Builders of welding cells need a six-axis arc welding robot arm that they can anchor to the floor, connect to their own control cabinet and sell inside a finished cell. Their customers weld steel frames and boxes by MIG/MAG in small batches. The torch must get between the sides of a frame and round its corners without its cable snagging on the fixture.

The arm carries a bought torch, wire feeder and wire spool. It works in spatter, fume and grinding dust at 5 to 40 °C, two shifts a day. It must keep its calibration while the cabinet is off, and a failed motor must be changeable on site. ISO 10218-1 applies. The three main axes need fixed end stops, and no axis may drop when power fails.

The maker has machining, gear-cutting, sheet-metal, welding, printing and paint shops; foundries, forges, moulders, extruders, die-casters and heat treaters work to its drawings.

| Target | Limit |
|---|---|
| Volume | 300 a year |
| Reach, upright turning axis to wrist centre | 2 m |
| The same over an 800 mm table, tool face down | at least 1.8 m |
| Tool load | 6 kg, centre within 150 mm of the tool face's middle |
| Feeder; full 300 mm spool | up to 15 kg; up to 20 kg |
| Torch cable | 30 mm across, 350 A |
| Turn about the upright axis | at least 300° |
| Swing of 90°, stretched and loaded | at most 1 s |
| Return to a taught point | ±0.1 mm |
| Width beyond the elbow | at most 240 mm |
| Area on the floor | at most 650 × 650 mm |
| Mass without cabinet | at most 400 kg |
| Supply | 220 V single phase, 4 kW |
| Making cost | at most €10,000 |

**Design reasoning**

### What 2 m and 6 kg ask of each axis

The reach divides into 114 mm from J1 to J2, an 840 mm lower arm, and √(1,045² + 220²) = 1,068 mm from elbow to wrist centre: 2,022 mm.

J2's worst weight case is the arm level and stretched. With estimated masses, 17 kg of lower arm acts at 0.42 m, 29 of elbow at 0.97, 15 of feeder at 0.83, 15 of neck and forearm at 1.57, 3 of wrist at 1.91 and 6 of tool at 2.16. That makes 90 kg m, or 880 N m.

| Axis | Weight asks, N m | Motor × ratio | Rated, N m |
|---|---|---|---|
| J1 | none; inertia only | 11.5 × 105 | 980 |
| J2 | 880 | 11.5 × 105 | 1,078 |
| J3 | about 250, on the same masses | 4 × 121 | 380 |
| J4 | about 20 | 1.27 × 75 | 43 |
| J5 | 17 | 0.48 × 62.5 | 24 |
| J6 | 9 | 0.48 × 41.7 | 16 |

Losses or the reducer's own limit explain the gap between the last two columns. J1 to J3 use cycloidal reducers, J4 and J5 strain wave units. Their output bearings carry the links. J1's sees about 980 N m of tilt from weight, which its supplier must confirm.

### A clear way for the torch cable

The cable decides the layout. The feeder sits behind the elbow with its outlet on J4's line. The cable runs straight through J4, between the forearm's two beams and into the hollow wrist.

| Choice | Taken | Why the other loses |
|---|---|---|
| Torch cable | inside | outside, its loop meets the fixture |
| Feeder | on the elbow | on the turret it saves J2 122 N m, but the cable must cross J2 and J3 |
| J4 reducer | 55 bore | a 36 bore cannot pass the cable and two 8 mm motor leads, 48 across |
| J5, J6 motors | across the forearm's root, with belts | behind the elbow, their concentric shafts would fill J4's bore |
| J3 motor | on its axis | a parallel link takes 4.4 kg, or 36 N m, off J2, which has 200 spare, and adds bars and bearings |
| Shoulder height | 600 mm pedestal | on the floor, reach over the table falls to 1.78 m |

For the last row, the contact tip is 546 mm below the wrist centre, which therefore stands 1,346 mm up. The shoulder is at 1,022 mm with the pedestal and 422 mm without it.

### Six drives inside a narrow arm

J5's reducer passes through one fork cheek into the wrist. A trunnion in a 6806 bearing carries the other side. The wrist has 2 mm of room at each cheek.

J6 could have a hollow strain wave unit of its own, with less play. The cost aim speaks against a third such reducer. Two belts, a mitre pair on J5's axis and an 18:75 spur pair give 41.7:1 instead. The price is setting work with shims and an eccentric sleeve, and an estimated 4 minutes of arc of play. At the wire, 89 mm off J6's axis, that is 0.1 mm.

### Iron below the shoulder, aluminium above

In iron, the neck and forearm castings, some 11 kg in aluminium, would gain 18 kg. J2 would need 280 N m more, or 1,160 in all, and fail. Base and turret do not load J2, so iron is allowed there within 400 kg.

The lower arm is a closed box. At its slimmest it is about 128 × 90 outside and 106 × 70 inside. J2's 2,600 N m peak over 137 cm³ gives 19 MPa, before allowing for rounded corners. Vent holes, twist and fatigue are still to be reckoned in. Its cable tunnel is 128 mm wide inside and has narrower mouths, so no metal core could be drawn. That calls for sand cores, whose tooling also suits 300 a year.

| Pieces | Material | Process and what it asks |
|---|---|---|
| Pedestal | S235 | laser-cut plate and sawn tube, welded; top machined afterwards |
| Base | cast iron | sand cast; reducer seat raised 1.5 mm so the cutter runs out |
| Turret | ductile iron | sand cast over three cores |
| Lower arm, elbow, neck, forearm, wrist, covers | A356 | sand cast; 1.5° draft, 3 mm stock on most machined faces |
| J1 and J6 gears | 16MnCr5 | hobbed, case-hardened; open run-out |
| Rings, shafts, tool flange | C45 | turned |
| J4 pulley, wrist plate, idler seat, adapter, wrist liner | 6061-T6 | turned or milled |
| Cable liners, gland | acetal | turned |
| Brackets, lids, motor plates | S235 | laser-cut; one is bent |
| J1 stop dog; pin; J2 stop block | S355; 42CrMo4; C45 | laser-cut; turned; milled |

### Stopping a laden arm

J1's dog meets a sleeved pin 171° from centre. The drive's 2,400 N m peak at 148 mm puts 16 kN on the pin, 38.5 mm above its seat. That is about 600 MPa against the 750 of quenched and tempered 42CrMo4, so it stays straight; its drawing must ask for that temper. Stretched and fully laden at 175°/s, the arm holds ½ × 143 kg m² × 3.05² = 665 J. The pin is meant to bend then and be replaced, but at 22 mm it is too weak for this blow. J2 and J3 meet polyurethane buffers 2° past their ranges. J2's blow is about ½ × 117 kg m² × 3.05² = 540 J; what its and J3's stops bear must be worked out, then tested. Every motor has a spring-applied brake. J2's must hold 880/105 = 8.4 N m; the model gives no brake torques, so the suppliers must confirm that no axis drops.

### Cables through six joints

Power, signals, welding current and gas enter at the rear of the base. They rise through hollow J1 in an acetal liner of 56 bore that turns with the turret. The harness loops at J2, runs inside the lower arm and ends at a junction on the elbow. Clamps on both sides of J1 keep the twist between them. A rotary coupling in the torch mount stops J6 twisting the torch cable, and the cable's bow between the beams is J5's slack. One lithium cell in the base keeps six absolute encoders counting.

### Building and mending it

Pedestal, base, J1, turret, J2 and lower arm go up in that order. The elbow is built on the bench and hung on the arm, followed by neck and forearm. The wrist, also bench-built, enters the fork before J5's reducer and the trunnion. The wrist motors and their belts follow, then covers, torch, feeder and spool.

Each motor comes off by its own flange or plate. The arm must be slung before J2's or J3's motor is removed, because the brake leaves with it.

### Check against the brief

- **Reach:** met, 2.02 m; over the table, 1.99 m.
- **Tool, feeder and spool loads:** the rated torques suffice on estimated masses; bearing tilt and the feeder and spool brackets are to be tested.
- **Torch cable:** 30 mm passes all the bores, the narrowest being 32; its twist over J4's ±150°, its bending at both ends of J5's travel and its heating at 350 A are to be tested.
- **Turn:** met, 340°. Each millimetre added to the J1 pin's diameter, at 148 mm from the axis, can take 0.4° off.
- **90° swing:** to be tested. Estimated at 1.57/3.05 + 3.05 × 143/2,400 = 0.7 s, before the motor's own inertia.
- **±0.1 mm:** to be tested. J6's play is the weak spot, to which the other axes' share must be added.
- **Width:** met, 202 mm over the covers.
- **Floor area:** met, 560 × 560 mm. The connectors overhang it at the rear.
- **Mass:** met by estimate, 335 kg.
- **Supply:** 220 V met; 4 kW to be tested. The motors' ratings add up to 5.5 kW, so they cannot all run at rated power together. The 90° swing alone peaks at 2,400 × 3.05 = 7.3 kW, so the controller must cap the draw and the swing's time be estimated again.
- **ISO 10218-1:** missed. Stops and brakes are provided, but J1's pin is too weak, J2's and J3's stops are unproven, and the standard also asks that adjustable stops can be fitted to J1. The pin is estimated to take 580 J at a 25° bend, so the full 665 J bends it further. Before release it must be thickened until it stops the arm with the motor's own inertia and push added. At 28 mm instead of 22 it would take 580 × (28/22)³, or about 1,200 J, but would also push twice as hard on the dog, its dowels, the seat in the base and the arm's bearings. All of these must therefore be sized together, and the crash then tested. The base must get seats around J1 for the adjustable stops, which have to bear the same blow. Except at the rear, its top reaches only some 15 mm beyond the reducer at most, so the seats need a ledge of their own. The model has neither the stronger stop nor these seats. J4 to J6 are limited by the controller alone.
- **Dust, spatter, 5 to 40 °C, two shifts:** to be tested, once reducer and belt life are calculated.
- **Calibration while off:** provided by the cell; its life is to be tested.
- **Motor change on site:** provided; to be tried with a sling.
- **Volume:** sand tooling and laser cutting suit 300 a year; capacity to be tested in a first batch.
- **Cost:** not costed; to be added up against €10,000 before release. J6's gears, laser-cut plates and two pairs of identical servos serve it. Hand-filing where cuts run out in cast skin works against it.

design.py (build123d, millimetres) builds the pieces and their assembly, and ends with product, the parts list, where each made piece names the folder of its shop programs. Its other words: bodies: what moves as one, the first standing still; joins: how the copies of a body hold; joints: a tree, each at 0 in the pose drawn; stops: copies that meet at the end of a range; couples: gears, screws, belts and cables; cables: drawn only; order: each copy with the way it comes from, and how far; show: about six seconds of the product at work; stands: false if it is held, hung or bolted down; mounted: what a wall, door or bench holds; carries: the load of its use; yearly: how many are made in a year; spec: the ratings, loads, sizes and flows of such a product; drives: what moves each axis; tools: tool points with their payload; tolerances: datums, sizes and fits that matter, by piece. Part 1 of 5:

FILE: design.py
"""Six-axis hollow-wrist arc welding robot, 2 m reach, on its pedestal, with wire feeder, spool and torch."""

import math
from bisect import bisect
from collections import namedtuple
from functools import cache
from itertools import accumulate

from build123d import *


# ---------------------------------------------------------------- Shop sizes
DRAFT = math.tan(math.radians(1.5))
STOCK = 3  # left on cast faces that are machined
LEAD_IN = 0.5
EDGE_BREAK = 0.4  # milled on the open cut edges of pieces that are too large to tumble
# Where a counterbore or flat runs out in a sloping cast skin, its edge is filed by hand before painting; that has no step of its own
RUN = 0.05  # on the radius: running play, and the play of large pilots
SLIP = 0.02  # off the radius of a made spigot
SEAT = 0.004  # tight on the radius of a bearing's journal (k5) or housing (N7)
BOND = 0.01  # off the radius of a journal that slips into its bearings and is set in retaining compound
DIAMOND_PLAY, DIAMOND_LAND = 0.04, 0.2  # a diamond dowel's head: off the diameter (e9), and its lands as a share of it; its hole may lie 0.1 nearer to the pilot or further off
DIAMOND_SHANK = {"r6": 0.01, "f7": -BOND}  # on the radius of its shank: pressed into a reducer's hub; the small ones, which would upset their holes, are set in retaining compound
RAMP, RAMP_ANGLE = 2, 30  # the lead-in of a bore that an O-ring must enter
KEYWAY = {3: (1.8, 1.4), 5: (3, 2.3), 6: (3.5, 2.8)}  # DIN 6885, by the key's width and height: depth in the shaft, and in the hub
PITCH = {3: 0.5, 4: 0.7, 5: 0.8, 6: 1, 8: 1.25, 10: 1.5, 12: 1.75, 16: 2}
CLEAR = {3: 3.4, 4: 4.5, 5: 5.5, 6: 6.6, 8: 9, 10: 11, 12: 13.5, 16: 18}
TAP_DRILL = {3: 2.5, 4: 3.3, 5: 4.2, 6: 5, 8: 6.8, 10: 8.5, 12: 10.2, 16: 14}
CAP_HEAD = {3: (5.5, 2.5), 4: (7, 3), 5: (8.5, 4), 6: (10, 5), 8: (13, 6), 10: (16, 8), 12: (18, 10), 16: (24, 14)}  # ISO 4762: head, key
BUTTON_HEAD = {3: (5.7, 1.65, 2), 4: (7.6, 2.2, 2.5), 8: (14, 4.4, 5)}  # ISO 7380: head, height, key
POINT, JIG_POINT = math.tan(math.radians(20)), math.tan(math.radians(31))  # a 140 degree drill, and the 118 degree one before a reamer

X, Y, Z = Vector(1, 0, 0), Vector(0, 1, 0), Vector(0, 0, 1)
SIDE = Plane.XZ  # outlines in x and z; heights run toward -y
END = Plane.YZ  # outlines in y and z; heights run along x

# Machined features. way points out of the face, toward the tool; rise is the height cleared above the floor.
Holes = namedtuple("Holes", "way at d depth tap through head thread ream", defaults=(False, False, None, 0, False))  # head: a counterbore's diameter, and its rise above the mouth; thread: its length, where the core runs on
Bore = namedtuple("Bore", "way at d rise cored fit ramp", defaults=(0, 0, False))  # fit: the length of the seat above the floor
LeadIn = namedtuple("LeadIn", "way at d")
Pocket = namedtuple("Pocket", "way plane outline rise")
Facing = namedtuple("Facing", "way plane outline rise")
FaceSeal = namedtuple("FaceSeal", "way at bore cord")  # an O-ring under a flange


def tapped(way, at, m, depth, through=False):
    return Holes(way, at, m, depth, True, through)


def cleared(way, at, m, depth, head=None):
    return Holes(way, at, CLEAR[m], depth, False, True, head)


def reamed(way, at, d, depth, through=False):
    return Holes(way, at, d, depth, through=through, ream=True)


def grease_port(way, at, depth):
    return Holes(way, [at], 10, depth, True, True, thread=13)


def recess(seal, cored=0):
    """The cord is squeezed by a fifth, and fills 82% of it."""
    return Bore(seal.way, seal.at - seal.way * (0.8 * seal.cord), seal.bore + 2.4 * seal.cord, 0.8 * seal.cord, cored)


def polar(r, angle, centre=(0, 0)):
    return centre[0] + r * math.cos(math.radians(angle)), centre[1] + r * math.sin(math.radians(angle))


def circle_of(pcd, count, first=0, centre=(0, 0)):
    return [polar(pcd / 2, first + 360 * k / count, centre) for k in range(count)]


def grid(xs, ys):
    return [(x, y) for x in xs for y in ys]


def at_z(z, points):
    return [Vector(x, y, z) for x, y in points]


def at_y(y, points):
    return [Vector(x, y, z) for x, z in points]


def at_x(x, points):
    return [Vector(x, y, z) for y, z in points]


# ---------------------------------------------------------------- Outlines
# An outline runs anticlockwise round circles (x, y, r), joined by tangents; a negative r is a hollow.
def arcs_of(outline):
    """Start, middle and end of each arc."""
    normals = [math.atan2(b[1] - a[1], b[0] - a[0]) - math.acos((a[2] - b[2]) / math.dist(a[:2], b[:2])) for a, b in zip(outline, outline[1:] + outline[:1])]
    arcs = []
    for k, (x, y, r) in enumerate(outline):
        start, end = normals[k - 1], normals[k]
        sweep = (end - start) % math.tau if r > 0 else -((start - end) % math.tau)
        arcs.append([(x + r * math.cos(start + sweep * t), y + r * math.sin(start + sweep * t)) for t in (0, 0.5, 1)])
    return arcs


def cornered(points, r=None):
    """The outline of an anticlockwise polygon whose corners (x, y) or (x, y, radius) are rounded."""
    outline = []
    for before, here, after in zip(points[-1:] + points[:-1], points, points[1:] + points[:1]):
        a, b = ((Vector(p[:2]) - Vector(here[:2])).normalized() for p in (before, after))
        radius = here[2] if len(here) > 2 else r
        centre = Vector(here[:2]) + (a + b) * (radius / abs(a.cross(b).Z))
        outline.append((centre.X, centre.Y, math.copysign(radius, b.cross(a).Z)))
    return outline


def oblong(x0, x1, y0, y1, r):
    return cornered([(x0, y0), (x1, y0), (x1, y1), (x0, y1)], r)


def slot(x, y, width, travel):
    return [(x - travel / 2, y, width / 2), (x + travel / 2, y, width / 2)]


def mirrored(half):
    """A polygon from its half below the x axis."""
    return half + [(p[0], -p[1], *p[2:]) for p in reversed(half) if p[1]]


def inset(outline, by):
    return [(x, y, r - by) for x, y, r in outline]


def moved(outline, dx, dy):
    return [(p[0] + dx, p[1] + dy, *p[2:]) for p in outline]


def sketch(outline, plane=Plane.XY, height=0):
    if len(outline) == 1:
        x, y, r = outline[0]
        return plane.offset(height) * Face(Wire.make_circle(r, Plane((x, y, 0))))
    arcs, edges = arcs_of(outline), []
    for arc, following in zip(arcs, arcs[1:] + arcs[:1]):
        edges += [Edge.make_three_point_arc(*arc), Edge.make_line(arc[2], following[0])]
    return plane.offset(height) * Face(Wire(edges))


def polygon(points, plane=Plane.XY, height=0):
    return plane.offset(height) * Face(Wire.make_polygon(points))


def half_section(profile):
    """(r, z) points, to be revolved about z."""
    return polygon(profile, Plane.XZ)


def broken(profile):
    """A profile whose corners (r, z, c) are chamfered by c."""
    points = []
    for before, here, after in zip(profile[-1:] + profile[:-1], profile, profile[1:] + profile[:1]):
        if len(here) == 2:
            points.append(here)
            continue
        for other in (before, after):
            share = here[2] / math.dist(here[:2], other[:2])
            points.append((here[0] + (other[0] - here[0]) * share, here[1] + (other[1] - here[1]) * share))
    return points


def band(inner, outer, z0, z1):
    return half_section([(inner / 2, z0), (outer / 2, z0), (outer / 2, z1), (inner / 2, z1)])


def turned(profile, at=(0, 0, 0), way=Z):
    """A round boss whose axis runs through at along way."""
    with BuildPart() as boss:
        revolve(half_section(broken(profile)), Axis.Z)
    return Plane(at, z_dir=way) * boss.part


def drafted(outline, plane, low, high, parting, edges=(0, 0)):
    """A cast block that draws both ways from the parting, with its two rims rounded."""
    heights = [low, parting, high] if low < parting < high else [low, high]
    nearest = min(abs(h - parting) for h in heights)
    with BuildPart() as block:
        loft([sketch(inset(outline, (abs(h - parting) - nearest) * DRAFT), plane, h) for h in heights], ruled=True)
        for end, radius in zip((0, -1), edges):
            if radius:
                fillet(block.faces().sort_by(Axis(plane.origin, plane.z_dir))[end].edges(), radius)
    return block.part


def trimmed(first, second, reach=1500):
    """What two views of a block have in common; each is a sketch, run through both ways."""
    with BuildPart() as block:
        extrude(first, reach, both=True)
        extrude(second, reach, both=True, mode=Mode.INTERSECT)
    return block.part


def rod(at, way, d, length):
    return Solid.make_cylinder(d / 2, length, Plane(at, z_dir=way))


@cache
def hole_shape(d, depth, tap, through, head, thread, ream):
    r, core = d / 2, TAP_DRILL[d] / 2 if tap else d / 2
    mouth = [(0, head[1]), (head[0] / 2, head[1]), (head[0] / 2, 0), (r, 0)] if head else [(0, 0.5), (r, 0.5)]
    drilled = depth + 3 * PITCH[d] if tap else depth
    foot = [(r, -depth - 1), (0, -depth - 1)] if through else [(r, -depth)] + [(core, -depth), (core, -drilled)] * tap + [(0, -drilled - core * (JIG_POINT if ream else POINT))]
    if thread:
        foot = [(r, -thread), (core, -thread), (core, -depth - 1), (0, -depth - 1)]
    return Solid.revolve(half_section(mouth + foot), 360, Axis.Z)


def keyway(r, z0, length, key=3):
    depth = KEYWAY[key][0]
    return Pocket(X, END.offset(r - depth), [(0, z0 + key / 2, key / 2), (0, z0 + length - key / 2, key / 2)], depth + 0.2)


def mark_taps(seat):
    """For the two screws of a zero mark; the seat's x runs toward the mark that it is read against."""
    return tapped(seat.z_dir, [seat.from_local_coords(p) for p in MARK_SCREWS], 3, 5)


def machine(*features):
    """Takes the features off the part that is being built: faces and bores first, then all holes."""
    holes = []
    for f in features:
        if isinstance(f, Holes):
            holes += [Plane(p, z_dir=f.way).location * hole_shape(*f[2:]) for p in f.at]
        elif isinstance(f, LeadIn):
            add(Solid.make_cone(f.d / 2 + LEAD_IN, f.d / 2 - LEAD_IN, 2 * LEAD_IN, Plane(f.at, z_dir=-f.way)), mode=Mode.SUBTRACT, clean=False)
        elif isinstance(f, Bore):
            r = f.d / 2
            deep, wide = (RAMP, RAMP * math.tan(math.radians(RAMP_ANGLE))) if f.ramp else (LEAD_IN, LEAD_IN)
            wall = [(r, f.fit - deep), (r + wide, f.fit), (r, f.fit)] if f.fit else []
            wall += [(r, f.rise)] * (f.rise > f.fit)
            add(Plane(f.at, z_dir=f.way) * Solid.revolve(half_section([(0, 0), (r, 0), *wall, (0, f.rise)]), 360, Axis.Z), mode=Mode.SUBTRACT, clean=False)
        else:
            add(Solid.extrude(sketch(f.outline, f.plane), f.way * f.rise), mode=Mode.SUBTRACT, clean=False)
    if holes:
        add(holes, mode=Mode.SUBTRACT, clean=False)


def seats(holes, lift=0):
    """Where the screws of a hole pattern stand."""
    return [Plane(p + holes.way * lift, z_dir=holes.way).location for p in holes.at]


# ---------------------------------------------------------------- Flowing bodies
def section(x, y0, y1, z0, z1, n, mid, slope):
    """The outline across X at x: y0 to y1 wide at height mid, z0 to z1 high; n: fullness above and below. Both halves lean in by slope."""
    y, half, edges = (y0 + y1) / 2, (y1 - y0) / 2, []
    for high, power in zip((z1 - mid, z0 - mid), n):
        lean = min(slope * abs(high), 0.6 * half)
        turns = [k * math.pi / 400 for k in range(401)]
        rise = [abs(math.sin(t)) ** (2 / power) if 0 < k < 400 else 0 for k, t in enumerate(turns)]
        fine = [Vector(x, y + (half - lean * r) * math.copysign(abs(math.cos(t)) ** (2 / power), math.cos(t)), mid + high * r) for t, r in zip(turns, rise)]
        run = [0, *accumulate((b - a).length for a, b in zip(fine, fine[1:]))]
        spots = [(bisect(run, s := run[-1] * k / 12) - 1, s) for k in range(1, 12)]
        points = [fine[0], *(fine[i] + (fine[i + 1] - fine[i]) * ((s - run[i]) / (run[i + 1] - run[i])) for i, s in spots), fine[-1]]
        ways = [Vector(0, -lean, way * high).normalized() * (run[-1] / 12) for way in (1, -1)]
        edges.append(Edge.make_spline(points, ways, parameters=list(range(13)), scale=False))
    return Wire(edges)


def hub_end(row, way):
    """Rows that close a body as a round hub about z, from its tip to the row at the hub's centre."""
    x, radius, z0, z1, n, mid = row
    rows = []
    for f in (0.12, 0.2, 0.3, 0.4, 0.5, 0.6, 0.7, 0.8, 0.87, 0.93, 0.97, 0.99):
        out = math.sqrt(1 - f * f)
        above, below = ((1 - out**power) ** (1 / power) for power in n)
        rows.append((x + way * radius * out, radius * f, mid + (z0 - mid) * below, mid + (z1 - mid) * above, n, mid))
    return rows[::-way]


def even(rows, step):
    """Rows at even steps, on curves that pass through the given ones and never overshoot them."""
    flat = [(*r[:4], *r[4], r[5]) for r in rows]
    steps = [math.hypot(b[0] - a[0], max(abs(v - u) for u, v in zip(a[1:4], b[1:4]))) for a, b in zip(flat, flat[1:])]
    rates = [[(v - u) / h for u, v in zip(a, b)] for a, b, h in zip(flat, flat[1:], steps)]
    slopes = [rates[0], *([2 * p * q / (p + q) if p * q > 0 else 0 for p, q in zip(a, b)] for a, b in zip(rates, rates[1:])), rates[-1]]
    out, count = [], round(sum(steps) / step) + 1
    for i in range(count):
        s, k = i * sum(steps) / (count - 1), 0
        while k < len(steps) - 1 and s > steps[k]:
            s, k = s - steps[k], k + 1
        t, h = s / steps[k], steps[k]
        r = [(1 + 2 * t) * (1 - t) ** 2 * a + t * (1 - t) ** 2 * h * p + t * t * (3 - 2 * t) * b + t * t * (t - 1) * h * q for a, b, p, q in zip(flat[k], flat[k + 1], slopes[k], slopes[k + 1])]
        out.append((*r[:4], (r[4], r[5]), r[6]))
    return out


def flowing(rows, step, grow=0, span=(-math.inf, math.inf)):
    """A smooth solid along X through rows (x, half width, z0, z1, n, mid), grown all round, over a span of x."""
    rows = [(x, half + grow, z0 - grow, z1 + grow, n, mid) for x, half, z0, z1, n, mid in even(rows, step) if span[0] <= x <= span[1]]
    near = [(rows[max(k - 1, 0)], rows[min(k + 1, len(rows) - 1)]) for k in range(len(rows))]
    steep = [min(math.hypot(1, (b[1] - a[1]) / (b[0] - a[0])), 4) for a, b in near]
    return Solid.make_loft([section(x, -half, half, z0, z1, n, mid, DRAFT * s) for (x, half, z0, z1, n, mid), s in zip(rows, steep)])


# ---------------------------------------------------------------- Axes
PEDESTAL_HEIGHT = 600
SHOULDER = (114, 422)  # J2: forward of J1, above the foot
ARM_LENGTH = 840
J4_HEIGHT = 220  # above J3
WRIST_REACH = 1045  # J3 to the wrist centre, along J4
HUB_Y = -127  # the output faces of the J2 and J3 reducers
J2_BACK, J3_DOWN, J5_DOWN = 69.5, 73.5, 78

BASE = Pos(0, 0, PEDESTAL_HEIGHT)
J2 = BASE * Pos(SHOULDER[0], 0, SHOULDER[1]) * Rot(0, -J2_BACK, 0)
ARM = J2 * Plane((0, HUB_Y, 0), x_dir=Z, z_dir=-Y).location  # x along the arm, z outward
ELBOW = J2 * Pos(0, 0, ARM_LENGTH) * Rot(0, J3_DOWN, 0)
FORE = ELBOW * Pos(WRIST_REACH, 0, J4_HEIGHT)
WRIST = FORE * Rot(0, J5_DOWN - 90, 0)

# ---------------------------------------------------------------- Bought drives
Servo = namedtuple("Servo", "square pcd screw pilot spigot flange stator brake cap shaft stub shoulder key")
SERVO_130 = Servo(130, 145, 8, 110, 5, 12, 150, 50, 26, 22, 57, 18, 6)
SERVO_80 = Servo(80, 90, 6, 70, 3, 8, 120, 35, 24, 19, 35, 6, 6)
SERVO_60 = Servo(60, 70, 5, 50, 3, 7, 76, 32, 22, 14, 30, 3, 5)
SERVO_40 = Servo(40, 46, 4, 30, 2.5, 6, 56, 28, 20, 8, 25, 2.5, 3)
Cycloid = namedtuple("Cycloid", "outer pilot output spigot flange body face pcd count first screw bore")  # heights from the seat
J1_UNIT = Cycloid(250, 200, 170, 12, 14, 53, 60, 233, 16, 4, 8, 100)
J2_UNIT = Cycloid(244, 208, 182, 9, 22, 57, 64, 226, 12, 15, 10, 28)
J3_UNIT = Cycloid(190, 160, 140, 9, 18, 33, 40, 175, 16, 0, 8, 22)
J1_UNIT_RATIO, J2_UNIT_RATIO, J3_UNIT_RATIO, J4_UNIT_RATIO, J5_UNIT_RATIO = 36.75, 105, 121, 50, 50
Gear = namedtuple("Gear", "module teeth z0 z1 backlash")
J1_GEAR, J1_PINION = Gear(2, 80, 216, 232, 0.1), Gear(2, 28, 215, 233, 0.1)
# J6's gears are lapped in as pairs, and each mesh is set to 0.02 of play: the spur pair by an eccentric sleeve, the mitres by shims.
# That leaves 4 minutes of arc at the flange, 0.1 at the wire. The lapping has no step of its own
J6_BACKLASH = 0.01
J6_GEAR, J6_PINION = Gear(0.8, 75, -74, -65, J6_BACKLASH), Gear(0.8, 18, -75, -64, J6_BACKLASH)
# Every pulley on a shaft is keyed. A set screw on the key keeps it in place or, where it has a recess (0: flush), a screw in the shaft's end.
Pulley = namedtuple("Pulley", "pitch teeth width bore hub hub_d flange key recess", defaults=(3, None))
J4_DRIVER, J4_DRIVEN = Pulley(5, 32, 14, 14, 7, 30, 1, 5), Pulley(5, 48, 14, 55, 0, 0, 0)  # HTD 5M
J5_DRIVER, J5_DRIVEN = Pulley(3, 24, 10, 8, 6, 19, 0.8), Pulley(3, 30, 10, 10, 0, 0, 0.8, recess=2)  # HTD 3M
J6_DRIVER, J6_IDLER_BIG = Pulley(3, 18, 10, 8, 6, 19, 0.8), Pulley(3, 60, 10, 8, 1, 10.5, 0)
J6_IDLER_SMALL, J6_DRIVEN = Pulley(5, 16, 10, 8, 0.8, 12, 1), Pulley(5, 48, 10, 10, 0.6, 14, 0, recess=0)  # HTD 5M
HTD = {5: (0.57, 1.6, 2.1, 1.7), 3: (0.38, 0.95, 1.2, 1.2)}  # pitch line above the tips, groove radius, groove depth, belt back


def centres(a, b):
    return a.module * (a.teeth + b.teeth) / 2


def tip_radius(pulley):
    return pulley.pitch * pulley.teeth / math.tau - HTD[pulley.pitch][0]


def unit_screws(unit, centre=(0, 0)):
    return circle_of(unit.pcd, unit.count, unit.first, centre)


def servo_screws(servo, centre=(0, 0), turn=0):
    return circle_of(servo.pcd, 2 if servo.square < 60 else 4, 45 + turn, centre)


# ---------------------------------------------------------------- Pedestal
PEDESTAL_X = -26
PLATE, TOP_PLATE_STOCK = 16, 2  # the top plate is faced, drilled and reamed after welding
TOP_PLATE, FLOOR_PLATE = oblong(-240, 240, -240, 240, 25), oblong(-280, 280, -280, 280, 25)
COLUMN, COLUMN_WALL, COLUMN_CORNER = 200, 6, 15
COLUMN_HEIGHT = PEDESTAL_HEIGHT - 2 * PLATE
RIB_THICK = 12
RIB = cornered([(0, 12), (12, 0), (162, 0), (105, COLUMN_HEIGHT), (12, COLUMN_HEIGHT), (0, COLUMN_HEIGHT - 12)], 1)
ANCHORS = cleared(Z, at_z(PLATE, grid((-240, 240), (-240, 240))), 16, PLATE)  # M16 floor anchors
VENT = Holes(Z, at_z(PLATE, [(0, 0)]), 60, PLATE, through=True)
SPARE_HOLES = Holes(Z, at_z(PLATE, grid((-170, 170), (-162, 162))), 13.5, PLATE, through=True)
FOOT_BOLTS = [(-92, -128), (92, -128), (128, 92), (-92, 128)]
FOOT_SPARES = [(128, -92), (92, 128)]
DOWELS = [(112, -112), (-118, 122)]  # a round pin and a diamond pin
PEDESTAL_DOWELS = reamed(Z, at_z(PLATE, moved(DOWELS, -PEDESTAL_X, 0)), 8, PLATE, True)
PEDESTAL_TAPS = tapped(Z, at_z(PLATE, moved(FOOT_BOLTS, -PEDESTAL_X, 0)), 16, PLATE, True)

# ---------------------------------------------------------------- Base
FOOT_TOP, BASE_TOP, BOX_TOP, BOX_REAR, BASE_PARTING = 26, 125, 155, -228, 7
BASE_WALL = 9
BASE_SEAT_RISE = 1.5  # the reducer's milled seat stands above the cast top, so that the cutter runs out all round
FOOT = cornered(mirrored([(-134, -152), (112, -152), (155, -104)]), 12)
FOOT_PADS = [cornered([(-131, -149), (-58, -149), (-58, -100), (-131, -100)], 10), cornered([(58, -149), (110, -149), (152, -102), (152, -58), (90, -58), (58, -90)], 10)]
BASE_LOW, BASE_HIGH = (143, 131), (133, 127)  # the body's flats: square and diagonal
BASE_LEAN = math.degrees(math.atan((BASE_LOW[0] - BASE_HIGH[0]) / (BASE_TOP + STOCK - FOOT_TOP + 8)))
BASE_FACE = Pos(BASE_LOW[0], 0, FOOT_TOP - 8) * Rot(0, -BASE_LEAN, 0) * END.location  # y runs up the body's front
BASE_MARK = Plane(BASE_FACE * Pos(0, 102, 0) * Rot(0, 0, 90))
BOX_PLAN = cornered(mirrored([(BOX_REAR - STOCK - 3, -140), (-168, -140), (-96, -86)]), 12)
BOX_WINDOW = oblong(-112, 112, 34, 131, 8)
FLOOR_Z = (87, 102)  # the wall under the J1 grease room
TUBE_D, TUBE_BORE, TUBE_TOP = 65, 61, 255
TUBE_CORE = TUBE_D - 6
TUBE_SCREWS = circle_of(80, 4, 45)
CONNECTOR_Z = 82.5
PLATE_SCREWS = grid((-120, 120), (50, 115)) + [(30, 26), (30, 139)]
BASE_DOWELS = reamed(Z, at_z(FOOT_TOP, DOWELS), 8, FOOT_TOP, True)
BASE_PORT = grease_port(X, Vector(135.5, -20, 109.5), 43)
TUBE_RING = FaceSeal(Z, Z * FLOOR_Z[1], TUBE_D, 2.5)
EARTH_TAP = tapped(-X, [Vector(-154, -77, 110)], 6, 13)
HARNESS_IN, HARNESS_UP = Vector(BOX_REAR + 11, -32, 66), Vector(*polar(-5, 110), 16)  # from its connector to the corner under J1
HARNESS_WAY = (HARNESS_UP - HARNESS_IN).normalized()
BASE_CLAMP_SEAT = Plane(HARNESS_IN + HARNESS_WAY * 38, x_dir=HARNESS_WAY, z_dir=HARNESS_WAY.cross(Z.cross(HARNESS_WAY)))
BASE_CLAMP_TAP = tapped(BASE_CLAMP_SEAT.z_dir, [BASE_CLAMP_SEAT.offset(-42).origin], 10, 13, True)
BASE_TIE_AT, BASE_TIE_HEADING = Vector(-130, -58, 16), 22  # ties the four J1 and J2 motor leads
TIE_THREAD = 6
BASE_TIE_TAP = tapped(Z, [BASE_TIE_AT], 5, 11, True)
BASE_UNDER = [Facing(-Z, Plane.XY, oblong(-140, 160, -155, 155, 1), STOCK + 1)]
FOOT_HOLES = cleared(Z, at_z(FOOT_TOP - 2, FOOT_BOLTS + FOOT_SPARES), 16, FOOT_TOP - 2, (28, 3))
BASE_J1_TAPS = tapped(Z, at_z(BASE_TOP, unit_screws(J1_UNIT)), J1_UNIT.screw, 18)
STOP_HOLE, STOP_PIN_TOP, STOP_BOSS = reamed(Z, [Vector(-148, 0, BOX_TOP)], 22, 50), 201, 44
STOP_PIN = [(0, BOX_TOP - STOP_HOLE.depth), (STOP_HOLE.d / 2 - SLIP, BOX_TOP - STOP_HOLE.depth, 1), (STOP_HOLE.d / 2 - SLIP, STOP_PIN_TOP, 1), (0, STOP_PIN_TOP)]
J1_ROOM = J1_UNIT.outer + 4
BASE_OVER = [
    Bore(Z, Z * (BASE_TOP + STOCK + 1), J1_ROOM, BOX_TOP - BASE_TOP - STOCK, J1_ROOM - 10),
    Bore(Z, Z * BASE_TOP, J1_ROOM, STOCK + 1, 190),
    Bore(Z, Z * (BASE_TOP - 14), J1_UNIT.pilot, 14, 190, 14, True),
    Bore(Z, Z * FLOOR_Z[1], 100, STOCK + 1, TUBE_CORE),
    recess(TUBE_RING, TUBE_CORE),
    Bore(Z, Z * (FLOOR_Z[0] - 1), TUBE_D, 14, TUBE_CORE, 14),
    FOOT_HOLES,
    BASE_J1_TAPS,
    tapped(Z, at_z(FLOOR_Z[1], TUBE_SCREWS), 5, 9),
]
BASE_BEHIND = [Facing(-X, END.offset(BOX_REAR), oblong(-145, 145, 0, 160, 1), 7), tapped(-X, at_x(BOX_REAR, PLATE_SCREWS), 5, 9), Bore(-X, EARTH_TAP.at[0], 30, STOCK)]

CONNECTOR_SHEET, LID_SHEET = 5, 2
REAR = BASE * END.offset(BOX_REAR - CONNECTOR_SHEET).location  # the connector plate's outer face; z points inward
CONNECTOR_PLATE = oblong(-128, 128, 19, 146, 6)
CONNECTORS = [(-88, CONNECTOR_Z), (-32, CONNECTOR_Z)]
CONNECTOR_SCREWS = grid((-16, 16), (-51.5, 51.5))  # size 16B heavy-duty connector
CONNECTOR_CUTOUT = oblong(-17.5, 17.5, -43, 43, 3)
WELD_SOCKET_AT, WELD_SOCKET_D, GAS_AT = (18, 62), 30, (18, 108)
BOARD_AT, BOARD_OUTLINE, BOARD_SCREWS = (76, CONNECTOR_Z), oblong(-28, 28, -40, 40, 2), grid((-23, 23), (-35, 35))
BOARD_THICK, BOARD_STAND = 1.6, 8
BATTERY_PLUG, CELL_AT = (0, 30), (-9, -30)
ENCODERS, PIN_PITCH = 6, 2.5
BATTERY_PINS = moved([((k - ENCODERS / 2) * PIN_PITCH, 0) for k in range(ENCODERS + 1)], *BATTERY_PLUG)  # JST XH: the return, then a pin for each encoder
HOLDER_PEGS = Holes(Z, at_z(BOARD_THICK, moved([(-6, 2.75), (6, 49.23)], *CELL_AT)), 2.64, BOARD_THICK, through=True)  # Keystone 2460 holder for one AA cell
BATTERY_LID, BATTERY_WINDOW, BATTERY_LID_SCREWS = oblong(-35, 35, -54, 54, 4), inset(BOARD_OUTLINE, -2), grid((-24, 24), (-48.5, 48.5))
PLATE_HOLES = cleared(Z, at_z(CONNECTOR_SHEET, PLATE_SCREWS), 5, CONNECTOR_SHEET)
CONNECTOR_TAPS = tapped(Z, at_z(CONNECTOR_SHEET, [p for c in CONNECTORS for p in moved(CONNECTOR_SCREWS, *c)]), 4, CONNECTOR_SHEET, True)
BATTERY_LID_TAPS = tapped(-Z, at_z(0, moved(BATTERY_LID_SCREWS, *BOARD_AT)), 4, CONNECTOR_SHEET, True)
STANDOFF_HOLES = Holes(Z, at_z(LID_SHEET, BOARD_SCREWS), 4.2, LID_SHEET, through=True)
WELD_SOCKET_HOLE = Holes(Z, at_z(CONNECTOR_SHEET, [WELD_SOCKET_AT]), WELD_SOCKET_D, CONNECTOR_SHEET, through=True)
GAS_HOLE = cleared(Z, at_z(CONNECTOR_SHEET, [GAS_AT]), 12, CONNECTOR_SHEET)
CONNECTOR_OPENINGS = [moved(CONNECTOR_CUTOUT, *c) for c in CONNECTORS] + [moved(BATTERY_WINDOW, *BOARD_AT)]
NAME_PLATE, NAME_SHEET = oblong(-31, 31, -39, 39, 3), 0.8
MARK = cornered([(-5, -11), (5, -11), (5, -3), (2, 0), (5, 3), (5, 11), (-5, 11)], 0.5)
MARK_THICK, MARK_SCREWS = 2, [(-1, -7), (-1, 7)]

CABLE_TUBE = [(TUBE_BORE / 2, 92, LEAD_IN), (TUBE_D / 2 - SLIP, 92, LEAD_IN), (TUBE_D / 2 - SLIP, 102), (45, 102), (45, 107, LEAD_IN), (TUBE_D / 2, 107), (TUBE_D / 2, TUBE_TOP, 1), (TUBE_BORE / 2, TUBE_TOP, LEAD_IN)]
TUBE_HOLES = cleared(Z, at_z(107, TUBE_SCREWS), 5, 5)

# ---------------------------------------------------------------- J1 ring, gears and turret
J1_FACE = BASE_TOP + J1_UNIT.face
RING_BOTTOM, TURRET_Z, DECK_Z = 157, 207, 272
GEAR_ROOM = 170
J1_SEAL, TUBE_SEAL = (J1_UNIT.pilot, 225, 12), (TUBE_D, 80, 8)
J1_RING = [(112.5, RING_BOTTOM, 1), (122, RING_BOTTOM, LEAD_IN), (122, 165), (125, 165, 1), (125, TURRET_Z, 1), (GEAR_ROOM / 2 - RUN, TURRET_Z), (GEAR_ROOM / 2 - RUN, 213, LEAD_IN), (79, 213), (79, 197), (52, 197, LEAD_IN), (52, J1_FACE), (85, J1_FACE), (85, J1_FACE - 3, LEAD_IN), (106, J1_FACE - 3), (106, 170), (112.5, 170)]
J1_OUTPUT_SCREWS = circle_of(136, 9)
TURRET_SCREWS = [polar(108, a) for a in (35, 57, 80, 160, 182, 206, 232, 260, 280)]
RING_HOLES = cleared(Z, at_z(197, J1_OUTPUT_SCREWS), 12, 12)
RING_TAPS = tapped(Z, at_z(TURRET_Z, TURRET_SCREWS), 8, 15)
RING_MARK_X = 123.5
RING_FLAT = Facing(X, END.offset(RING_MARK_X), oblong(-25, 25, 160, 210, 1), 2)
RING_MARK = Plane((RING_MARK_X, 0, 172), x_dir=-Z, z_dir=X)
TURRET_DOWEL_AT = at_z(TURRET_Z, [polar(108, 320)])
RING_DOWEL, TURRET_DOWEL = reamed(Z, TURRET_DOWEL_AT, 10, 12), reamed(-Z, TURRET_DOWEL_AT, 10, 14)
LINER_BORE, LINER_HEAD, LINER_SEAT_TOP = 56, TUBE_D + 4, DECK_Z + 1
TUBE_LINER = [(LINER_BORE / 2, 88, 1), (TUBE_BORE / 2 - 0.5, 88, LEAD_IN), (TUBE_BORE / 2 - 0.5, TUBE_TOP + 2), (LINER_HEAD / 2 + 0.04, TUBE_TOP + 2), (LINER_HEAD / 2 + 0.04, LINER_SEAT_TOP, LEAD_IN), (LINER_BORE / 2, LINER_SEAT_TOP, 3)]
J1_HOLLOW = TUBE_D / 2 + 1
CENTRE_SCREWS = circle_of(81, 6)
CENTRE_GEAR = [(J1_HOLLOW, 187, LEAD_IN), (46 + RUN, 187), (46 + RUN, 184, LEAD_IN), (50, 184, LEAD_IN), (50, J1_GEAR.z0), (82, J1_GEAR.z0, LEAD_IN), (82, J1_GEAR.z1, LEAD_IN), (J1_HOLLOW, J1_GEAR.z1, LEAD_IN)]
CENTRE_HOLES = cleared(Z, at_z(217, CENTRE_SCREWS), 5, 30, (10, 16))
PINION_BLANK = [(11, J1_PINION.z0, LEAD_IN), (30, J1_PINION.z0, LEAD_IN), (30, J1_PINION.z1, LEAD_IN), (22, J1_PINION.z1), (22, 254, LEAD_IN), (11, 254, LEAD_IN)]
PINION_KEYWAY = 13.8
PINION_TAP = tapped(X, [Vector(22, 0, 245)], 6, 9, True)
J1_MOTOR_ANGLE = 120
J1_MOTOR_AT = polar(centres(J1_GEAR, J1_PINION), J1_MOTOR_ANGLE)

J2_SEAT_Y, J2_MOTOR_Y, HOUSING_Y, HOUSING_R = HUB_Y + J2_UNIT.face, 30, -80, 127
TURRET_DISC = [(0, 195), (125, 195), (125, 222), (116, 232), (108, 236), (100, 252), (70, 262), (0, 268)]
TURRET_SOLE = [(-200, TURRET_Z - 1), (0, TURRET_Z - 5), (200, TURRET_Z - 1), (200, 600), (-200, 600)]  # y, z
UPRIGHT = [(*SHOULDER, HOUSING_R - 1), (8, 300, -32), (52, 205, 12), (103, 205, 12), (224, 362, 14)]
UPRIGHT_RIB = cornered([(96, 208), (116, 208), (196, 312), (170, 322)], 5)
UPRIGHT_POCKET = cornered([(52, 246), (116, 246), (163, 306), (52, 306)], 9)
MOTOR_BOSS = oblong(SHOULDER[0] - 70, SHOULDER[0] + 125, SHOULDER[1] - 68, SHOULDER[1] + 42, 14)
TOP_LUG = oblong(SHOULDER[0] - 40, SHOULDER[0] - 2, SHOULDER[1] + 110, SHOULDER[1] + 149, 5)
EYE_Y, BRACKET_Y, STOP_X = -126, 186, 126
DECK_PLAN = [(-106, -34, 12), (12, -38, 12), (13, 0, 30), (26, 77, 12), (-10, BRACKET_Y + STOCK - 12, 12), (-73, BRACKET_Y + STOCK - 12, 12), (-126, 119, 12), (-116, 0, 30)]
DECK_END = [(-60, 196), (200, 196), (200, DECK_Z + 1), (0, DECK_Z + 5), (-40, DECK_Z + 3), (-60, 250)]
STOP_PAD = oblong(70, STOP_X + STOCK + 1, 196, 232, 5)
STOP_Y, STOP_Z = (-17, 84), 217
STOP_SCREWS, STOP_DOWELS = grid((5, 22, 57, 75), [STOP_Z]), grid((-9, 39.5), [STOP_Z])  # the dowels are blind
BRACKET_SCREWS = grid((-58, -22), (222, 256))
TURRET_HOLES = cleared(Z, at_z(224, TURRET_SCREWS), 8, 17, (14, 54))
J1_MOTOR_TAPS = tapped(Z, at_z(DECK_Z, servo_screws(SERVO_130, J1_MOTOR_AT, J1_MOTOR_ANGLE)), 8, 15)
J2_CASE_TAPS = tapped(-Y, at_y(J2_SEAT_Y, unit_screws(J2_UNIT, SHOULDER)), J2_UNIT.screw, 20)
J2_MOTOR_TAPS = tapped(Y, at_y(J2_MOTOR_Y, servo_screws(SERVO_130, SHOULDER)), 8, 15)
# The arm is lifted, folded and without its pedestal, by four slings: the two near eyes (115 kg each across the shank), and a rear and a far one (350 kg each),
# which enclose its centre of mass. The small eye on top is for the bare turret alone.
EYE_TAPS = tapped(-Y, at_y(EYE_Y, [(-40, 225), (40, 225)]), 10, 19)
BIG_EYE_TAPS = [tapped(-X, [Vector(-142, 16, 240)], 16, 31), tapped(X, [Vector(2, 155, 240)], 16, 31)]
EYE_FLATS = [Pocket(-Z, Plane.XY.offset(DECK_Z + 7), moved(oblong(*sorted((0, tap.way.X * 24)), -29, 29, 10.5), tap.at[0].X, tap.at[0].Y), DECK_Z + 8 - TURRET_Z) for tap in BIG_EYE_TAPS]
TOP_EYE_TAP = tapped(Z, [Vector(SHOULDER[0], -25, SHOULDER[1] + HOUSING_R - 1)], 5, 11)
J1_PORT, J2_PORT = grease_port(Z, Vector(-66, -16, 276.5), 41), grease_port(Y, *at_y(J2_MOTOR_Y, [polar(80, -90, SHOULDER)]), 24)
TURRET_RING = FaceSeal(-Z, Z * TURRET_Z, GEAR_ROOM, 2.5)
J1_MOTOR_RING, J2_MOTOR_RING = FaceSeal(Z, Vector(*J1_MOTOR_AT, DECK_Z), SERVO_130.pilot, 2.5), FaceSeal(Y, *at_y(J2_MOTOR_Y, [SHOULDER]), SERVO_130.pilot, 2.5)
TURRET_CLAMP_AT, TURRET_CLAMP_HEADING = Vector(-20.5, -89, 342), 257
TURRET_CLAMP_TAP = tapped(Z, [Vector(TURRET_CLAMP_AT.X, TURRET_CLAMP_AT.Y, 257)], 10, 14)
# The motor leads, side by side: J1's encoder, J1's power, J2's power, J2's encoder. Their size, their place in a tie, and where they rise through J1
LEADS = [(6, -15.4, polar(24.4, 225)), (12, -6.2, polar(21.4, 200)), (12, 6.2, polar(21.4, 166)), (6, 15.4, polar(24.4, 142))]
TURRET_TIE_TAP = tapped(-X, [Vector(SHOULDER[0] - HOUSING_R - 2, -4, SHOULDER[1])], 5, 7)
# J2 is mastered upright, by a pin of 8 through this lug into the lower arm's.
J2_MASTER = (138, 21)  # along the arm, and behind its middle
LUG_HOLE = reamed(-Y, at_y(HOUSING_Y + 2, [(SHOULDER[0] - J2_MASTER[1], SHOULDER[1] + J2_MASTER[0])]), 8, 26, True)
TURRET_UNDER = [
    Facing(-Z, Plane.XY.offset(TURRET_Z), oblong(-150, 135, -132, 192, 1), 6),
    Bore(-Z, Z * (236 - STOCK - 1), GEAR_ROOM, 236 - STOCK - 1 - TURRET_Z, GEAR_ROOM - 2 * STOCK, 236 - STOCK - 3 - TURRET_Z),
    recess(TURRET_RING, GEAR_ROOM),
    Bore(-Z, Z * 236, GEAR_ROOM, STOCK + 1, TUBE_D - 2),
    Pocket(-Z, Plane.XY.offset(234), oblong(STOP_X, STOP_X + 22, STOP_Y[0] - 14, STOP_Y[1] + 14, 10.5), 28),
    *EYE_FLATS,
    TURRET_DOWEL,
]
TURRET_TOP = [
    Pocket(Z, Plane.XY.offset(SHOULDER[1] + HOUSING_R + 2.5), oblong(SHOULDER[0] - 56, SHOULDER[0] + 14, HOUSING_Y + 28, 20, 11), 22),
    Bore(Z, TOP_EYE_TAP.at[0], 22, STOCK + 1),
    TOP_EYE_TAP,
]
TURRET_DECK = [
    Pocket(Z, Plane.XY.offset(DECK_Z), [(*polar(78, J1_MOTOR_ANGLE + a, J1_MOTOR_AT), 12) for a in (45, 135, 225, 315)], 6),
    Bore(Z, Vector(*J1_MOTOR_AT, DECK_Z - 7), SERVO_130.pilot, 7, 0, 5),
    recess(J1_MOTOR_RING, SERVO_130.pilot),
    Bore(Z, Vector(*J1_MOTOR_AT, 213), 66, DECK_Z - 7 - 213),
    J1_MOTOR_TAPS,
]
TURRET_TUBE = [
    Bore(-Z, Z * 244, TUBE_SEAL[1], 8, TUBE_D - 2, 8),
    Bore(-Z, Z * LINER_SEAT_TOP, LINER_HEAD, LINER_SEAT_TOP - 244, TUBE_D - 2, LINER_SEAT_TOP - 244),
    Bore(-Z, Z * (DECK_Z + 6), TUBE_D, DECK_Z + 6 - LINER_SEAT_TOP, TUBE_D - 2),
]
TURRET_RIGHT = [
    Bore(-Y, *at_y(J2_SEAT_Y, [SHOULDER]), J2_UNIT.outer + 2, 18, 190),
    Bore(-Y, *at_y(J2_SEAT_Y + 11, [SHOULDER]), J2_UNIT.pilot, 11, 190, 11, True),
    Bore(-Y, *at_y(J2_MOTOR_Y + STOCK + 1, [SHOULDER]), SERVO_130.pilot, 28, 102, 28),
    *[Bore(-Y, p, 36, STOCK + 1) for p in EYE_TAPS.at],
    J2_CASE_TAPS,
    EYE_TAPS,
]
TURRET_LEFT = [
    Pocket(Y, SIDE.offset(-BRACKET_Y), oblong(-100, 20, 192, 290, 11), STOCK + 1),
    Bore(Y, *at_y(J2_MOTOR_Y, [SHOULDER]), 190, STOCK + 1, 102),
    recess(J2_MOTOR_RING, 102),
    LeadIn(Y, recess(J2_MOTOR_RING).at, SERVO_130.pilot),
    J2_MOTOR_TAPS,
    J2_PORT,
    tapped(Y, at_y(BRACKET_Y, BRACKET_SCREWS), 8, 14),
]
STOP_TAPS, STOP_PAD_DOWELS = tapped(X, at_x(STOP_X, STOP_SCREWS), 8, 16), reamed(X, at_x(STOP_X, STOP_DOWELS), 10, 12)
TURRET_JIG = [STOP_TAPS, STOP_PAD_DOWELS, *BIG_EYE_TAPS, LUG_HOLE, J1_PORT, TURRET_CLAMP_TAP, TURRET_TIE_TAP]
STOP_DOG = cornered([(STOP_Y[0], 229), (STOP_Y[0], 205), (-9, 205), (-9, 186), (9, 186), (9, 205), (STOP_Y[1], 205), (STOP_Y[1], 229)], 3)
STOP_THICK, STOP_SEAT = 25, 16
STOP_HOLES, DOG_DOWELS = cleared(Z, at_z(STOP_SEAT, STOP_SCREWS), 8, STOP_SEAT, (14, STOP_THICK - STOP_SEAT)), reamed(-Z, at_z(0, STOP_DOWELS), 10, 14)
# J2's stops: a buffer on the arm's lug meets a steel block 2 degrees past each end of the range. The block lies on the reducer's flange, under three of its screws;
# these and the buffer are replaced after a crash at speed
J2_RANGE, J2_OVERRUN = (-70, 150), 2
BLOCK_ANGLE, BLOCK_HALF, BLOCK_PITCH = 225, 38, 360 / J2_UNIT.count  # degrees: its middle from straight ahead, and from there to each end and to the next screw
BLOCK_FACE, BLOCK_BACK, BLOCK_THICK, BLOCK_SEAT = (107, 137), (121, -56, 10), 35, 27
STOP_BLOCK = cornered(mirrored([*(polar(r, -BLOCK_HALF) for r in BLOCK_FACE), BLOCK_BACK]), 2) + [(0, 0, -J2_UNIT.pilot / 2 - 1)]
BLOCK_STEP = Pocket(Z, Plane.XY.offset(BLOCK_SEAT), mirrored([(*polar(r, -BLOCK_PITCH), 9) for r in (100, 140)]), BLOCK_THICK - BLOCK_SEAT)
J2_CASE_SCREWS = circle_of(J2_UNIT.pcd, J2_UNIT.count, -BLOCK_PITCH)
BLOCK_HOLES = cleared(Z, at_z(BLOCK_SEAT, J2_CASE_SCREWS[:3]), J2_UNIT.screw, BLOCK_SEAT)
J2_CASE_HOLES = cleared(Z, at_z(0, J2_CASE_SCREWS[3:]), J2_UNIT.screw, J2_UNIT.flange)

SPOOL_AT, SPOOL_Y, SPOOL_D, SPOOL_WIDTH = (-165, 355), 206, 300, 100  # D300 spool on a 50 spindle, 6 clear of the bracket's screws
SPOOL_SHEET, SPOOL_BEND, SPOOL_TOP, SPOOL_SHELF = 6, 8, 528, 84
SPOOL_SHELF_X = (-272, -208)
SPOOL_BRACKET = [(-76, 207, 8), (-4, 207, 8), (-4, 275, 8), (-110, 392, 20), (SPOOL_SHELF_X[1], 440, 20), (SPOOL_SHELF_X[1], SPOOL_TOP - SPOOL_SHEET - SPOOL_BEND), (SPOOL_SHELF_X[0], SPOOL_TOP - SPOOL_SHEET - SPOOL_BEND), (SPOOL_SHELF_X[0], 385, 20), (-200, 305, 20)]
CONDUIT_AT = (-240, BRACKET_Y + 60)
SPOOL_HOLES = cleared(Y, at_y(BRACKET_Y + SPOOL_SHEET, BRACKET_SCREWS), 8, SPOOL_SHEET)
SPINDLE_HOLE = cleared(-Y, at_y(BRACKET_Y, [SPOOL_AT]), 12, SPOOL_SHEET)
CONDUIT_HOLE = cleared(Z, at_z(SPOOL_TOP, [CONDUIT_AT]), 12, SPOOL_SHEET)

# ---------------------------------------------------------------- Lower arm
ARM_PARTING, ARM_WALL, HUB_LIP = 12, 10, 4
ARM_ROWS = [  # x, half width, z0, z1, fullness above and below, parting
    (0, 100, -2, 86, (5.5, 5), ARM_PARTING),
    (100, 91, -1, 94, (5, 5), ARM_PARTING),
    (190, 80, 0, 106, (4.2, 5), ARM_PARTING),
    (300, 72, 0, 104, (3.8, 5), ARM_PARTING),
    (500, 65, 0, 97, (3.8, 5), ARM_PARTING),
    (680, 64, 0, 90, (3.8, 5), ARM_PARTING),
    (770, 71, -1, 78, (4.6, 5), ARM_PARTING),
    (ARM_LENGTH, 79, -2, 71, (5.5, 5), ARM_PARTING),
]
ARM_SKIN = hub_end(ARM_ROWS[0], -1) + ARM_ROWS + hub_end(ARM_ROWS[-1], 1)
TUNNEL_ROWS = [(112, 46, 20, 76, (3.5, 4), 44), (190, 64, ARM_WALL, 95, (3.8, 4), 40), (300, 61, ARM_WALL, 94, (3.8, 4), 40), (500, 54, ARM_WALL, 87, (3.8, 4), 40), (680, 53, ARM_WALL, 80, (3.8, 4), 40), (762, 38, 20, 64, (3.5, 4), 40)]
J2_FLOOR, J3_FLOOR = 33, 28
J2_RECESS, J3_RECESS = [(0, 0, 70), (96, 0, 52)], [(ARM_LENGTH, 0, 54), (ARM_LENGTH - 78, 0, 40)]
J2_HUB_SCREWS = [polar(r, cluster + a) for cluster in (70, 190, 310) for r, a in ((58, -19), (58, 0), (58, 19), (39, 0))]
J3_HUB_SCREWS = [polar(43, cluster + a) for cluster in (0, 120, 240) for a in (-22, 0, 22)]
J2_HUB_HOLES = cleared(Z, at_z(J2_FLOOR, J2_HUB_SCREWS), 10, J2_FLOOR)

J3_HUB_HOLES = cleared(Z, at_z(J3_FLOOR, moved(J3_HUB_SCREWS, ARM_LENGTH, 0)), 8, J3_FLOOR)
HUB_WASHER = 1.6  # hardened, so that the screws keep their preload on the light alloy: the hubs slip at 3000 and 1300 N m, dowels apart
J2_DOWEL_AT, J3_DOWEL_AT = polar(58, 130), polar(43, 180)
HUB_DOWELS = [reamed(-Z, [Vector(*J2_DOWEL_AT)], 10, 14), reamed(-Z, [Vector(*J3_DOWEL_AT) + X * ARM_LENGTH], 8, 12)]
J2_OUTLET, J3_OUTLET = polar(46, 0), polar(22, 60)  # where the old grease leaves the reducers' outputs
J2_HUB_PORT = grease_port(Z, Vector(*J2_OUTLET, J2_FLOOR), J2_FLOOR)
J3_HUB_PORT = grease_port(Z, Vector(*J3_OUTLET, J3_FLOOR) + X * ARM_LENGTH, J3_FLOOR)
HUB_RINGS = [FaceSeal(-Z, port.at[0] - Z * port.depth, 14, 2.5) for port in (J2_HUB_PORT, J3_HUB_PORT)]
ARM_VENTS = Holes(Z, at_z(106, grid((200, 455, 710), (-34, 34))), 9, 106, through=True)  # vent the core and clamp the casting
ARM_CLAMP_X, ARM_CLAMP_Z, ARM_CLAMP_SEAT = (210, 670), 44, 4.5
ARM_CLAMP_HOLES = cleared(-Z, at_z(ARM_CLAMP_SEAT, grid(ARM_CLAMP_X, [0])), 8, ARM_WALL - ARM_CLAMP_SEAT)
ARM_INNER = [
    Bore(-Z, Vector(0, 0, -HUB_LIP), 214, STOCK + 1),
    Bore(-Z, Vector(0, 0, 0), J2_UNIT.output, HUB_LIP, 0, HUB_LIP),
    Bore(-Z, Vector(ARM_LENGTH, 0, -HUB_LIP), 170, STOCK + 1),
    Bore(-Z, Vector(ARM_LENGTH, 0, 0), J3_UNIT.output, HUB_LIP, 0, HUB_LIP),
    *[recess(ring) for ring in HUB_RINGS],
    *[Bore(-Z, p, 17, ARM_CLAMP_SEAT + 0.5) for p in ARM_CLAMP_HOLES.at],
]
ARM_OUTER = [
    Bore(Z, Z * J2_FLOOR, 136, STOCK + 1),
    Bore(Z, Vector(ARM_LENGTH, 0, J3_FLOOR), 104, STOCK + 1),
    Bore(Z, Vector(52, -83, 62), 24, 30),
    Bore(Z, Vector(ARM_LENGTH - 62, -60, 50), 22, 30),
]
HOOD = oblong(124, 168, -58, 58, 10)
# J2's lug has a buffer screwed to each of its cast flanks, the rear (-1) and the forward one (1)
J2_LUG_TIP, J2_LUG_R = -29, (BLOCK_FACE[0], 152)
J2_BUFFER_WIDTH, J2_BUFFER_HEIGHT, J2_BUFFER_LENGTH, J2_BUFFER_PLATE = BLOCK_FACE[1] - BLOCK_FACE[0], 25, 30, 4
J2_BUFFER_R, J2_BUFFER_Z, J2_BUFFER_SCREWS = sum(BLOCK_FACE) / 2, J2_LUG_TIP + J2_BUFFER_HEIGHT / 2, grid((-7, 7), [0])
J2_BUFFER_ANGLES = {s: BLOCK_ANGLE - 90 + end + s * (BLOCK_HALF + J2_OVERRUN) for s, end in zip((-1, 1), J2_RANGE)}
J2_LUG = cornered([polar(J2_BUFFER_LENGTH, a + 90 * s, polar(r, a)) for s, a in J2_BUFFER_ANGLES.items() for r in J2_LUG_R[::s]], 4)
J2_FLANK = J2_BUFFER_LENGTH + (ARM_PARTING - 3 - J2_BUFFER_Z) * DRAFT
J2_BUFFER_SEATS = [Plane((*polar(J2_FLANK, a + 90 * s, polar(J2_BUFFER_R, a)), J2_BUFFER_Z), x_dir=polar(1, a), z_dir=(*polar(1, a - 90 * s), -DRAFT)) for s, a in J2_BUFFER_ANGLES.items()]
J2_BUFFER_TAPS = [tapped(seat.z_dir, [seat.from_local_coords(p) for p in J2_BUFFER_SCREWS], 4, 10) for seat in J2_BUFFER_SEATS]
# J3's stops
J3_RANGE, J3_OVERRUN, BUFFER_R, BUFFER_ANGLE, BUFFER_D, BUFFER_LENGTH, BUFFER_SEAT = (-90, 80), 2, 116, 32, 34, 30, 18
BUFFER_GAP = J3_OVERRUN + math.degrees(math.asin(BUFFER_D / 2 / BUFFER_R))
LUG_FACE, LUG_SPAN, LUG_TIP = BUFFER_ANGLE + 90 - J3_RANGE[1] - BUFFER_GAP, 16, -37  # degrees from the arm's middle
J3_LUG = cornered([polar(r, 180 + LUG_FACE - a, (ARM_LENGTH, 0)) for r, a in ((99, 0), (99, LUG_SPAN), (128, LUG_SPAN), (128, 0))], 4)
BUFFERS_AT = [polar(BUFFER_R, BUFFER_ANGLE), polar(BUFFER_R, J3_RANGE[0] - 90 + LUG_FACE - LUG_SPAN - BUFFER_GAP)]
# J3 is mastered 60 degrees down, by a pin of 8 through the elbow's leg into the lug.
J3_MASTER_DOWN, J3_MASTER_R, J3_MASTER_ANGLE = 60, 113, LUG_FACE - LUG_SPAN / 2
ARM_MASTER_HOLES = [reamed(-Z, [Vector(*J2_MASTER, J2_LUG_TIP)], 8, 8), reamed(-Z, at_z(LUG_TIP, [polar(J3_MASTER_R, 180 + J3_MASTER_ANGLE, (ARM_LENGTH, 0))]), 8, 10)]
FOAM_ROWS = [(x, half, low, high, (n, 5), ARM_PARTING) for x, half, low, high, n in ((170, 87, -4, 110, 4.4), (195, 89, -5, 116, 4.1), (300, 84, -6, 116, 3.8), (360, 81, -6, 114, 3.8), (385, 74, -4, 107, 3.8), (410, 80, -6, 113, 3.8), (500, 78, -6, 110, 3.8), (525, 70, -4, 102, 3.8), (550, 78, -6, 108, 3.8), (588, 78, -6, 107, 3.8), (610, 71, -4, 100, 3.8), (632, 79, -6, 107, 3.8), (700, 77, -6, 100, 3.9), (734, 73, -4, 89, 4.2))]

# ---------------------------------------------------------------- Elbow housing; x runs along J4 from J3
J3_SEAT_Y, J3_MOTOR_Y, LEG_Y, ELBOW_PARTING = HUB_Y + J3_UNIT.face, -30, (-79, -33), -38
ELBOW_REAR, ELBOW_FRONT, LEG_FRONT, ELBOW_SIDE = 172, 336, 392, 82
J4_AT = (0, J4_HEIGHT)
J4_SEAT_X, BULKHEAD_X, LOBE_FRONT = 280, 266, 222
J4_MOTOR_AT = (124, 190)
ELBOW_BOX = moved([(14 - ELBOW_SIDE, -33, 14), (ELBOW_PARTING, -74, 14), (35, -72, 14), (ELBOW_SIDE - 14, -33, 14), (ELBOW_SIDE - 14, 33, 14), (35, 72, 14), (ELBOW_PARTING, 74, 14), (14 - ELBOW_SIDE, 33, 14)], *J4_AT)
ELBOW_PLAN = [(ELBOW_REAR - 4, -90), (ELBOW_FRONT + 4, -90), (ELBOW_FRONT + 5.5, ELBOW_PARTING), (ELBOW_FRONT + 2, 90), (ELBOW_REAR - 2.5, 90), (ELBOW_REAR - 6, ELBOW_PARTING)]
LOBE = oblong(ELBOW_REAR - 4.5, LOBE_FRONT + 4.5, 140, 252, 8)
LOBE_Y = 168
BELT_ROOM = cornered([(-73, 186), (-48, 156), (48, 156), (73, 186), (73, 254), (38, 297), (-38, 299), (-73, 254)], 10)
LOBE_ROOM = cornered([(20, 170), (80, 154), (157, 154), (157, 226), (126, 228), (20, 268)], 10)
LEG = [(0, 0, 96), (262, -110, -118), (386, 55, 9), (386, 121, 9), (330, 141, -11), (308, 166, 8), (206, 166, 8), (188, 136, -10), (190, 110, 14), (150, 128, -26)]
LEG_PANEL = cornered([(302, 44), (322, 37), (388, 54), (388, 112), (302, 112)], 6)
UNDER_ANGLE, UNDER_AT = 14, (312, 29)
GLAND_AT, GLAND_BORE = (202, 94), 44
BRACKET_Z, TOP_PAD_Z = 130, 311
LEG_ROOM = oblong(244, 348, 58, 120, 10)
FRONT_ROOM = cornered([(-36, 70), (26, 119), (-36, 119)], 5)
SIDE_WINDOW = oblong(284, 320, 138, 162, 6)
SIDE_PLATE_Y = -83
SIDE_PLATE = cornered([(268, 124), (298, 124), (298, 133), (334, 133), (334, 173), (268, 173)], 3)
SIDE_SCREWS = [(274, 130), (274, 167), (327, 140), (327, 166)]
FRONT_PLATE = cornered([(-50, 52), (-42, 52), (54, 123), (54, 129), (-50, 129)], 2)
FRONT_SCREWS = [(-44, 66), (-44, 122), (40, 123)]
UNDER = Plane((UNDER_AT[0], -56, UNDER_AT[1]), x_dir=X.rotate(Axis.Y, -UNDER_ANGLE), z_dir=(-Z).rotate(Axis.Y, -UNDER_ANGLE))
UNDER_PLATE, UNDER_SCREWS = oblong(-52, 48, -19, 19, 4), grid((-45, 41), (-12, 12))
REAR_COVER = cornered([(-81, 183), (-42, 134), (42, 135), (52, 144), (165, 144), (165, 248), (87, 251), (42, 306.5), (-42, 308.5), (-81, 258)], 6)
REAR_SCREWS = [(-77, 220), (-30, 146), (60, 150), (161, 162), (161, 218), (30, 302), (-30, 303)]
REAR_OPENING, COVER_SHEET, BELT_TRAVEL = [(*J4_AT, 28)], 2, 4
J4_PLATE, J4_PLATE_THICK, J4_PLATE_SCREWS = oblong(-37, 40, -47, 47, 6), 6, grid((-22, 22), (-40, 40))
J4_PLATE_SLOTS = [slot(*p, CLEAR[5], BELT_TRAVEL) for p in J4_PLATE_SCREWS]
J4_CASE_SCREWS = circle_of(100, 12, 15)
GLAND_SCREWS = [(GLAND_AT[0], GLAND_AT[1] + dz) for dz in (-26.5, 26.5)]
FEEDER_ROOT_SCREWS = grid((184, 216), (12, 36))
J3_CASE_TAPS = tapped(-Y, at_y(J3_SEAT_Y, unit_screws(J3_UNIT)), J3_UNIT.screw, 19)
J3_MOTOR_TAPS = tapped(Y, at_y(J3_MOTOR_Y, servo_screws(SERVO_80)), 6, 14)
J3_BUFFER_TAPS = tapped(-Y, at_y(J3_SEAT_Y, BUFFERS_AT), 12, 25)
BUFFER_EAR = [(0, 0, 56), (*BUFFERS_AT[1], 19)]
LEG_MASTER_HOLE = reamed(-Y, at_y(LEG_Y[0], [polar(J3_MASTER_R, J3_MASTER_DOWN - 90 + J3_MASTER_ANGLE)]), 8, LEG_Y[1] - LEG_Y[0], True)
ELBOW_MARK = Plane((ELBOW_FRONT - 6, -ELBOW_SIDE, J4_HEIGHT), x_dir=X, z_dir=-Y)
J3_PORT, J3_MOTOR_RING = grease_port(Y, Vector(-52, J3_MOTOR_Y, 0), 20), FaceSeal(Y, Y * J3_MOTOR_Y, SERVO_80.pilot, 1.5)
J4_CASE_HOLES = cleared(-X, at_x(BULKHEAD_X, moved(J4_CASE_SCREWS, *J4_AT)), 5, J4_SEAT_X - BULKHEAD_X)
SIDE_TAPS = tapped(-Y, at_y(SIDE_PLATE_Y, SIDE_SCREWS), 4, 7)
FRONT_TAPS = tapped(X, at_x(LEG_FRONT, FRONT_SCREWS), 4, 8)
REAR_TAPS = tapped(-X, at_x(ELBOW_REAR, REAR_SCREWS), 4, 8)
UNDER_TAPS = tapped(UNDER.z_dir, [UNDER.from_local_coords(p) for p in UNDER_SCREWS], 4, 8)
J4_PLATE_SEAT = tapped(X, at_x(LOBE_FRONT, moved(J4_PLATE_SCREWS, *J4_MOTOR_AT)), 5, 12)
ELBOW_RIGHT = [
    Bore(-Y, Y * J3_SEAT_Y, 276, STOCK + 1, 140),
    Bore(-Y, Y * (J3_SEAT_Y + 11), J3_UNIT.pilot, 11, 140, 11, True),
    Bore(-Y, Y * (J3_MOTOR_Y + STOCK + 1), SERVO_80.pilot, 24, 62, 24),
    Bore(-Y, *at_y(SIDE_PLATE_Y, [GLAND_AT]), 70, STOCK + 1),
    Bore(-Y, *at_y(J3_MOTOR_Y + 4, [GLAND_AT]), GLAND_BORE, J3_MOTOR_Y + 4 - SIDE_PLATE_Y),
    Pocket(-Y, SIDE.offset(-SIDE_PLATE_Y), oblong(254, 348, 110, 188, 11), STOCK + 1),
    J3_CASE_TAPS,
    J3_BUFFER_TAPS,
    LEG_MASTER_HOLE,
    tapped(-Y, at_y(SIDE_PLATE_Y, GLAND_SCREWS), 4, 10),
    SIDE_TAPS,
]
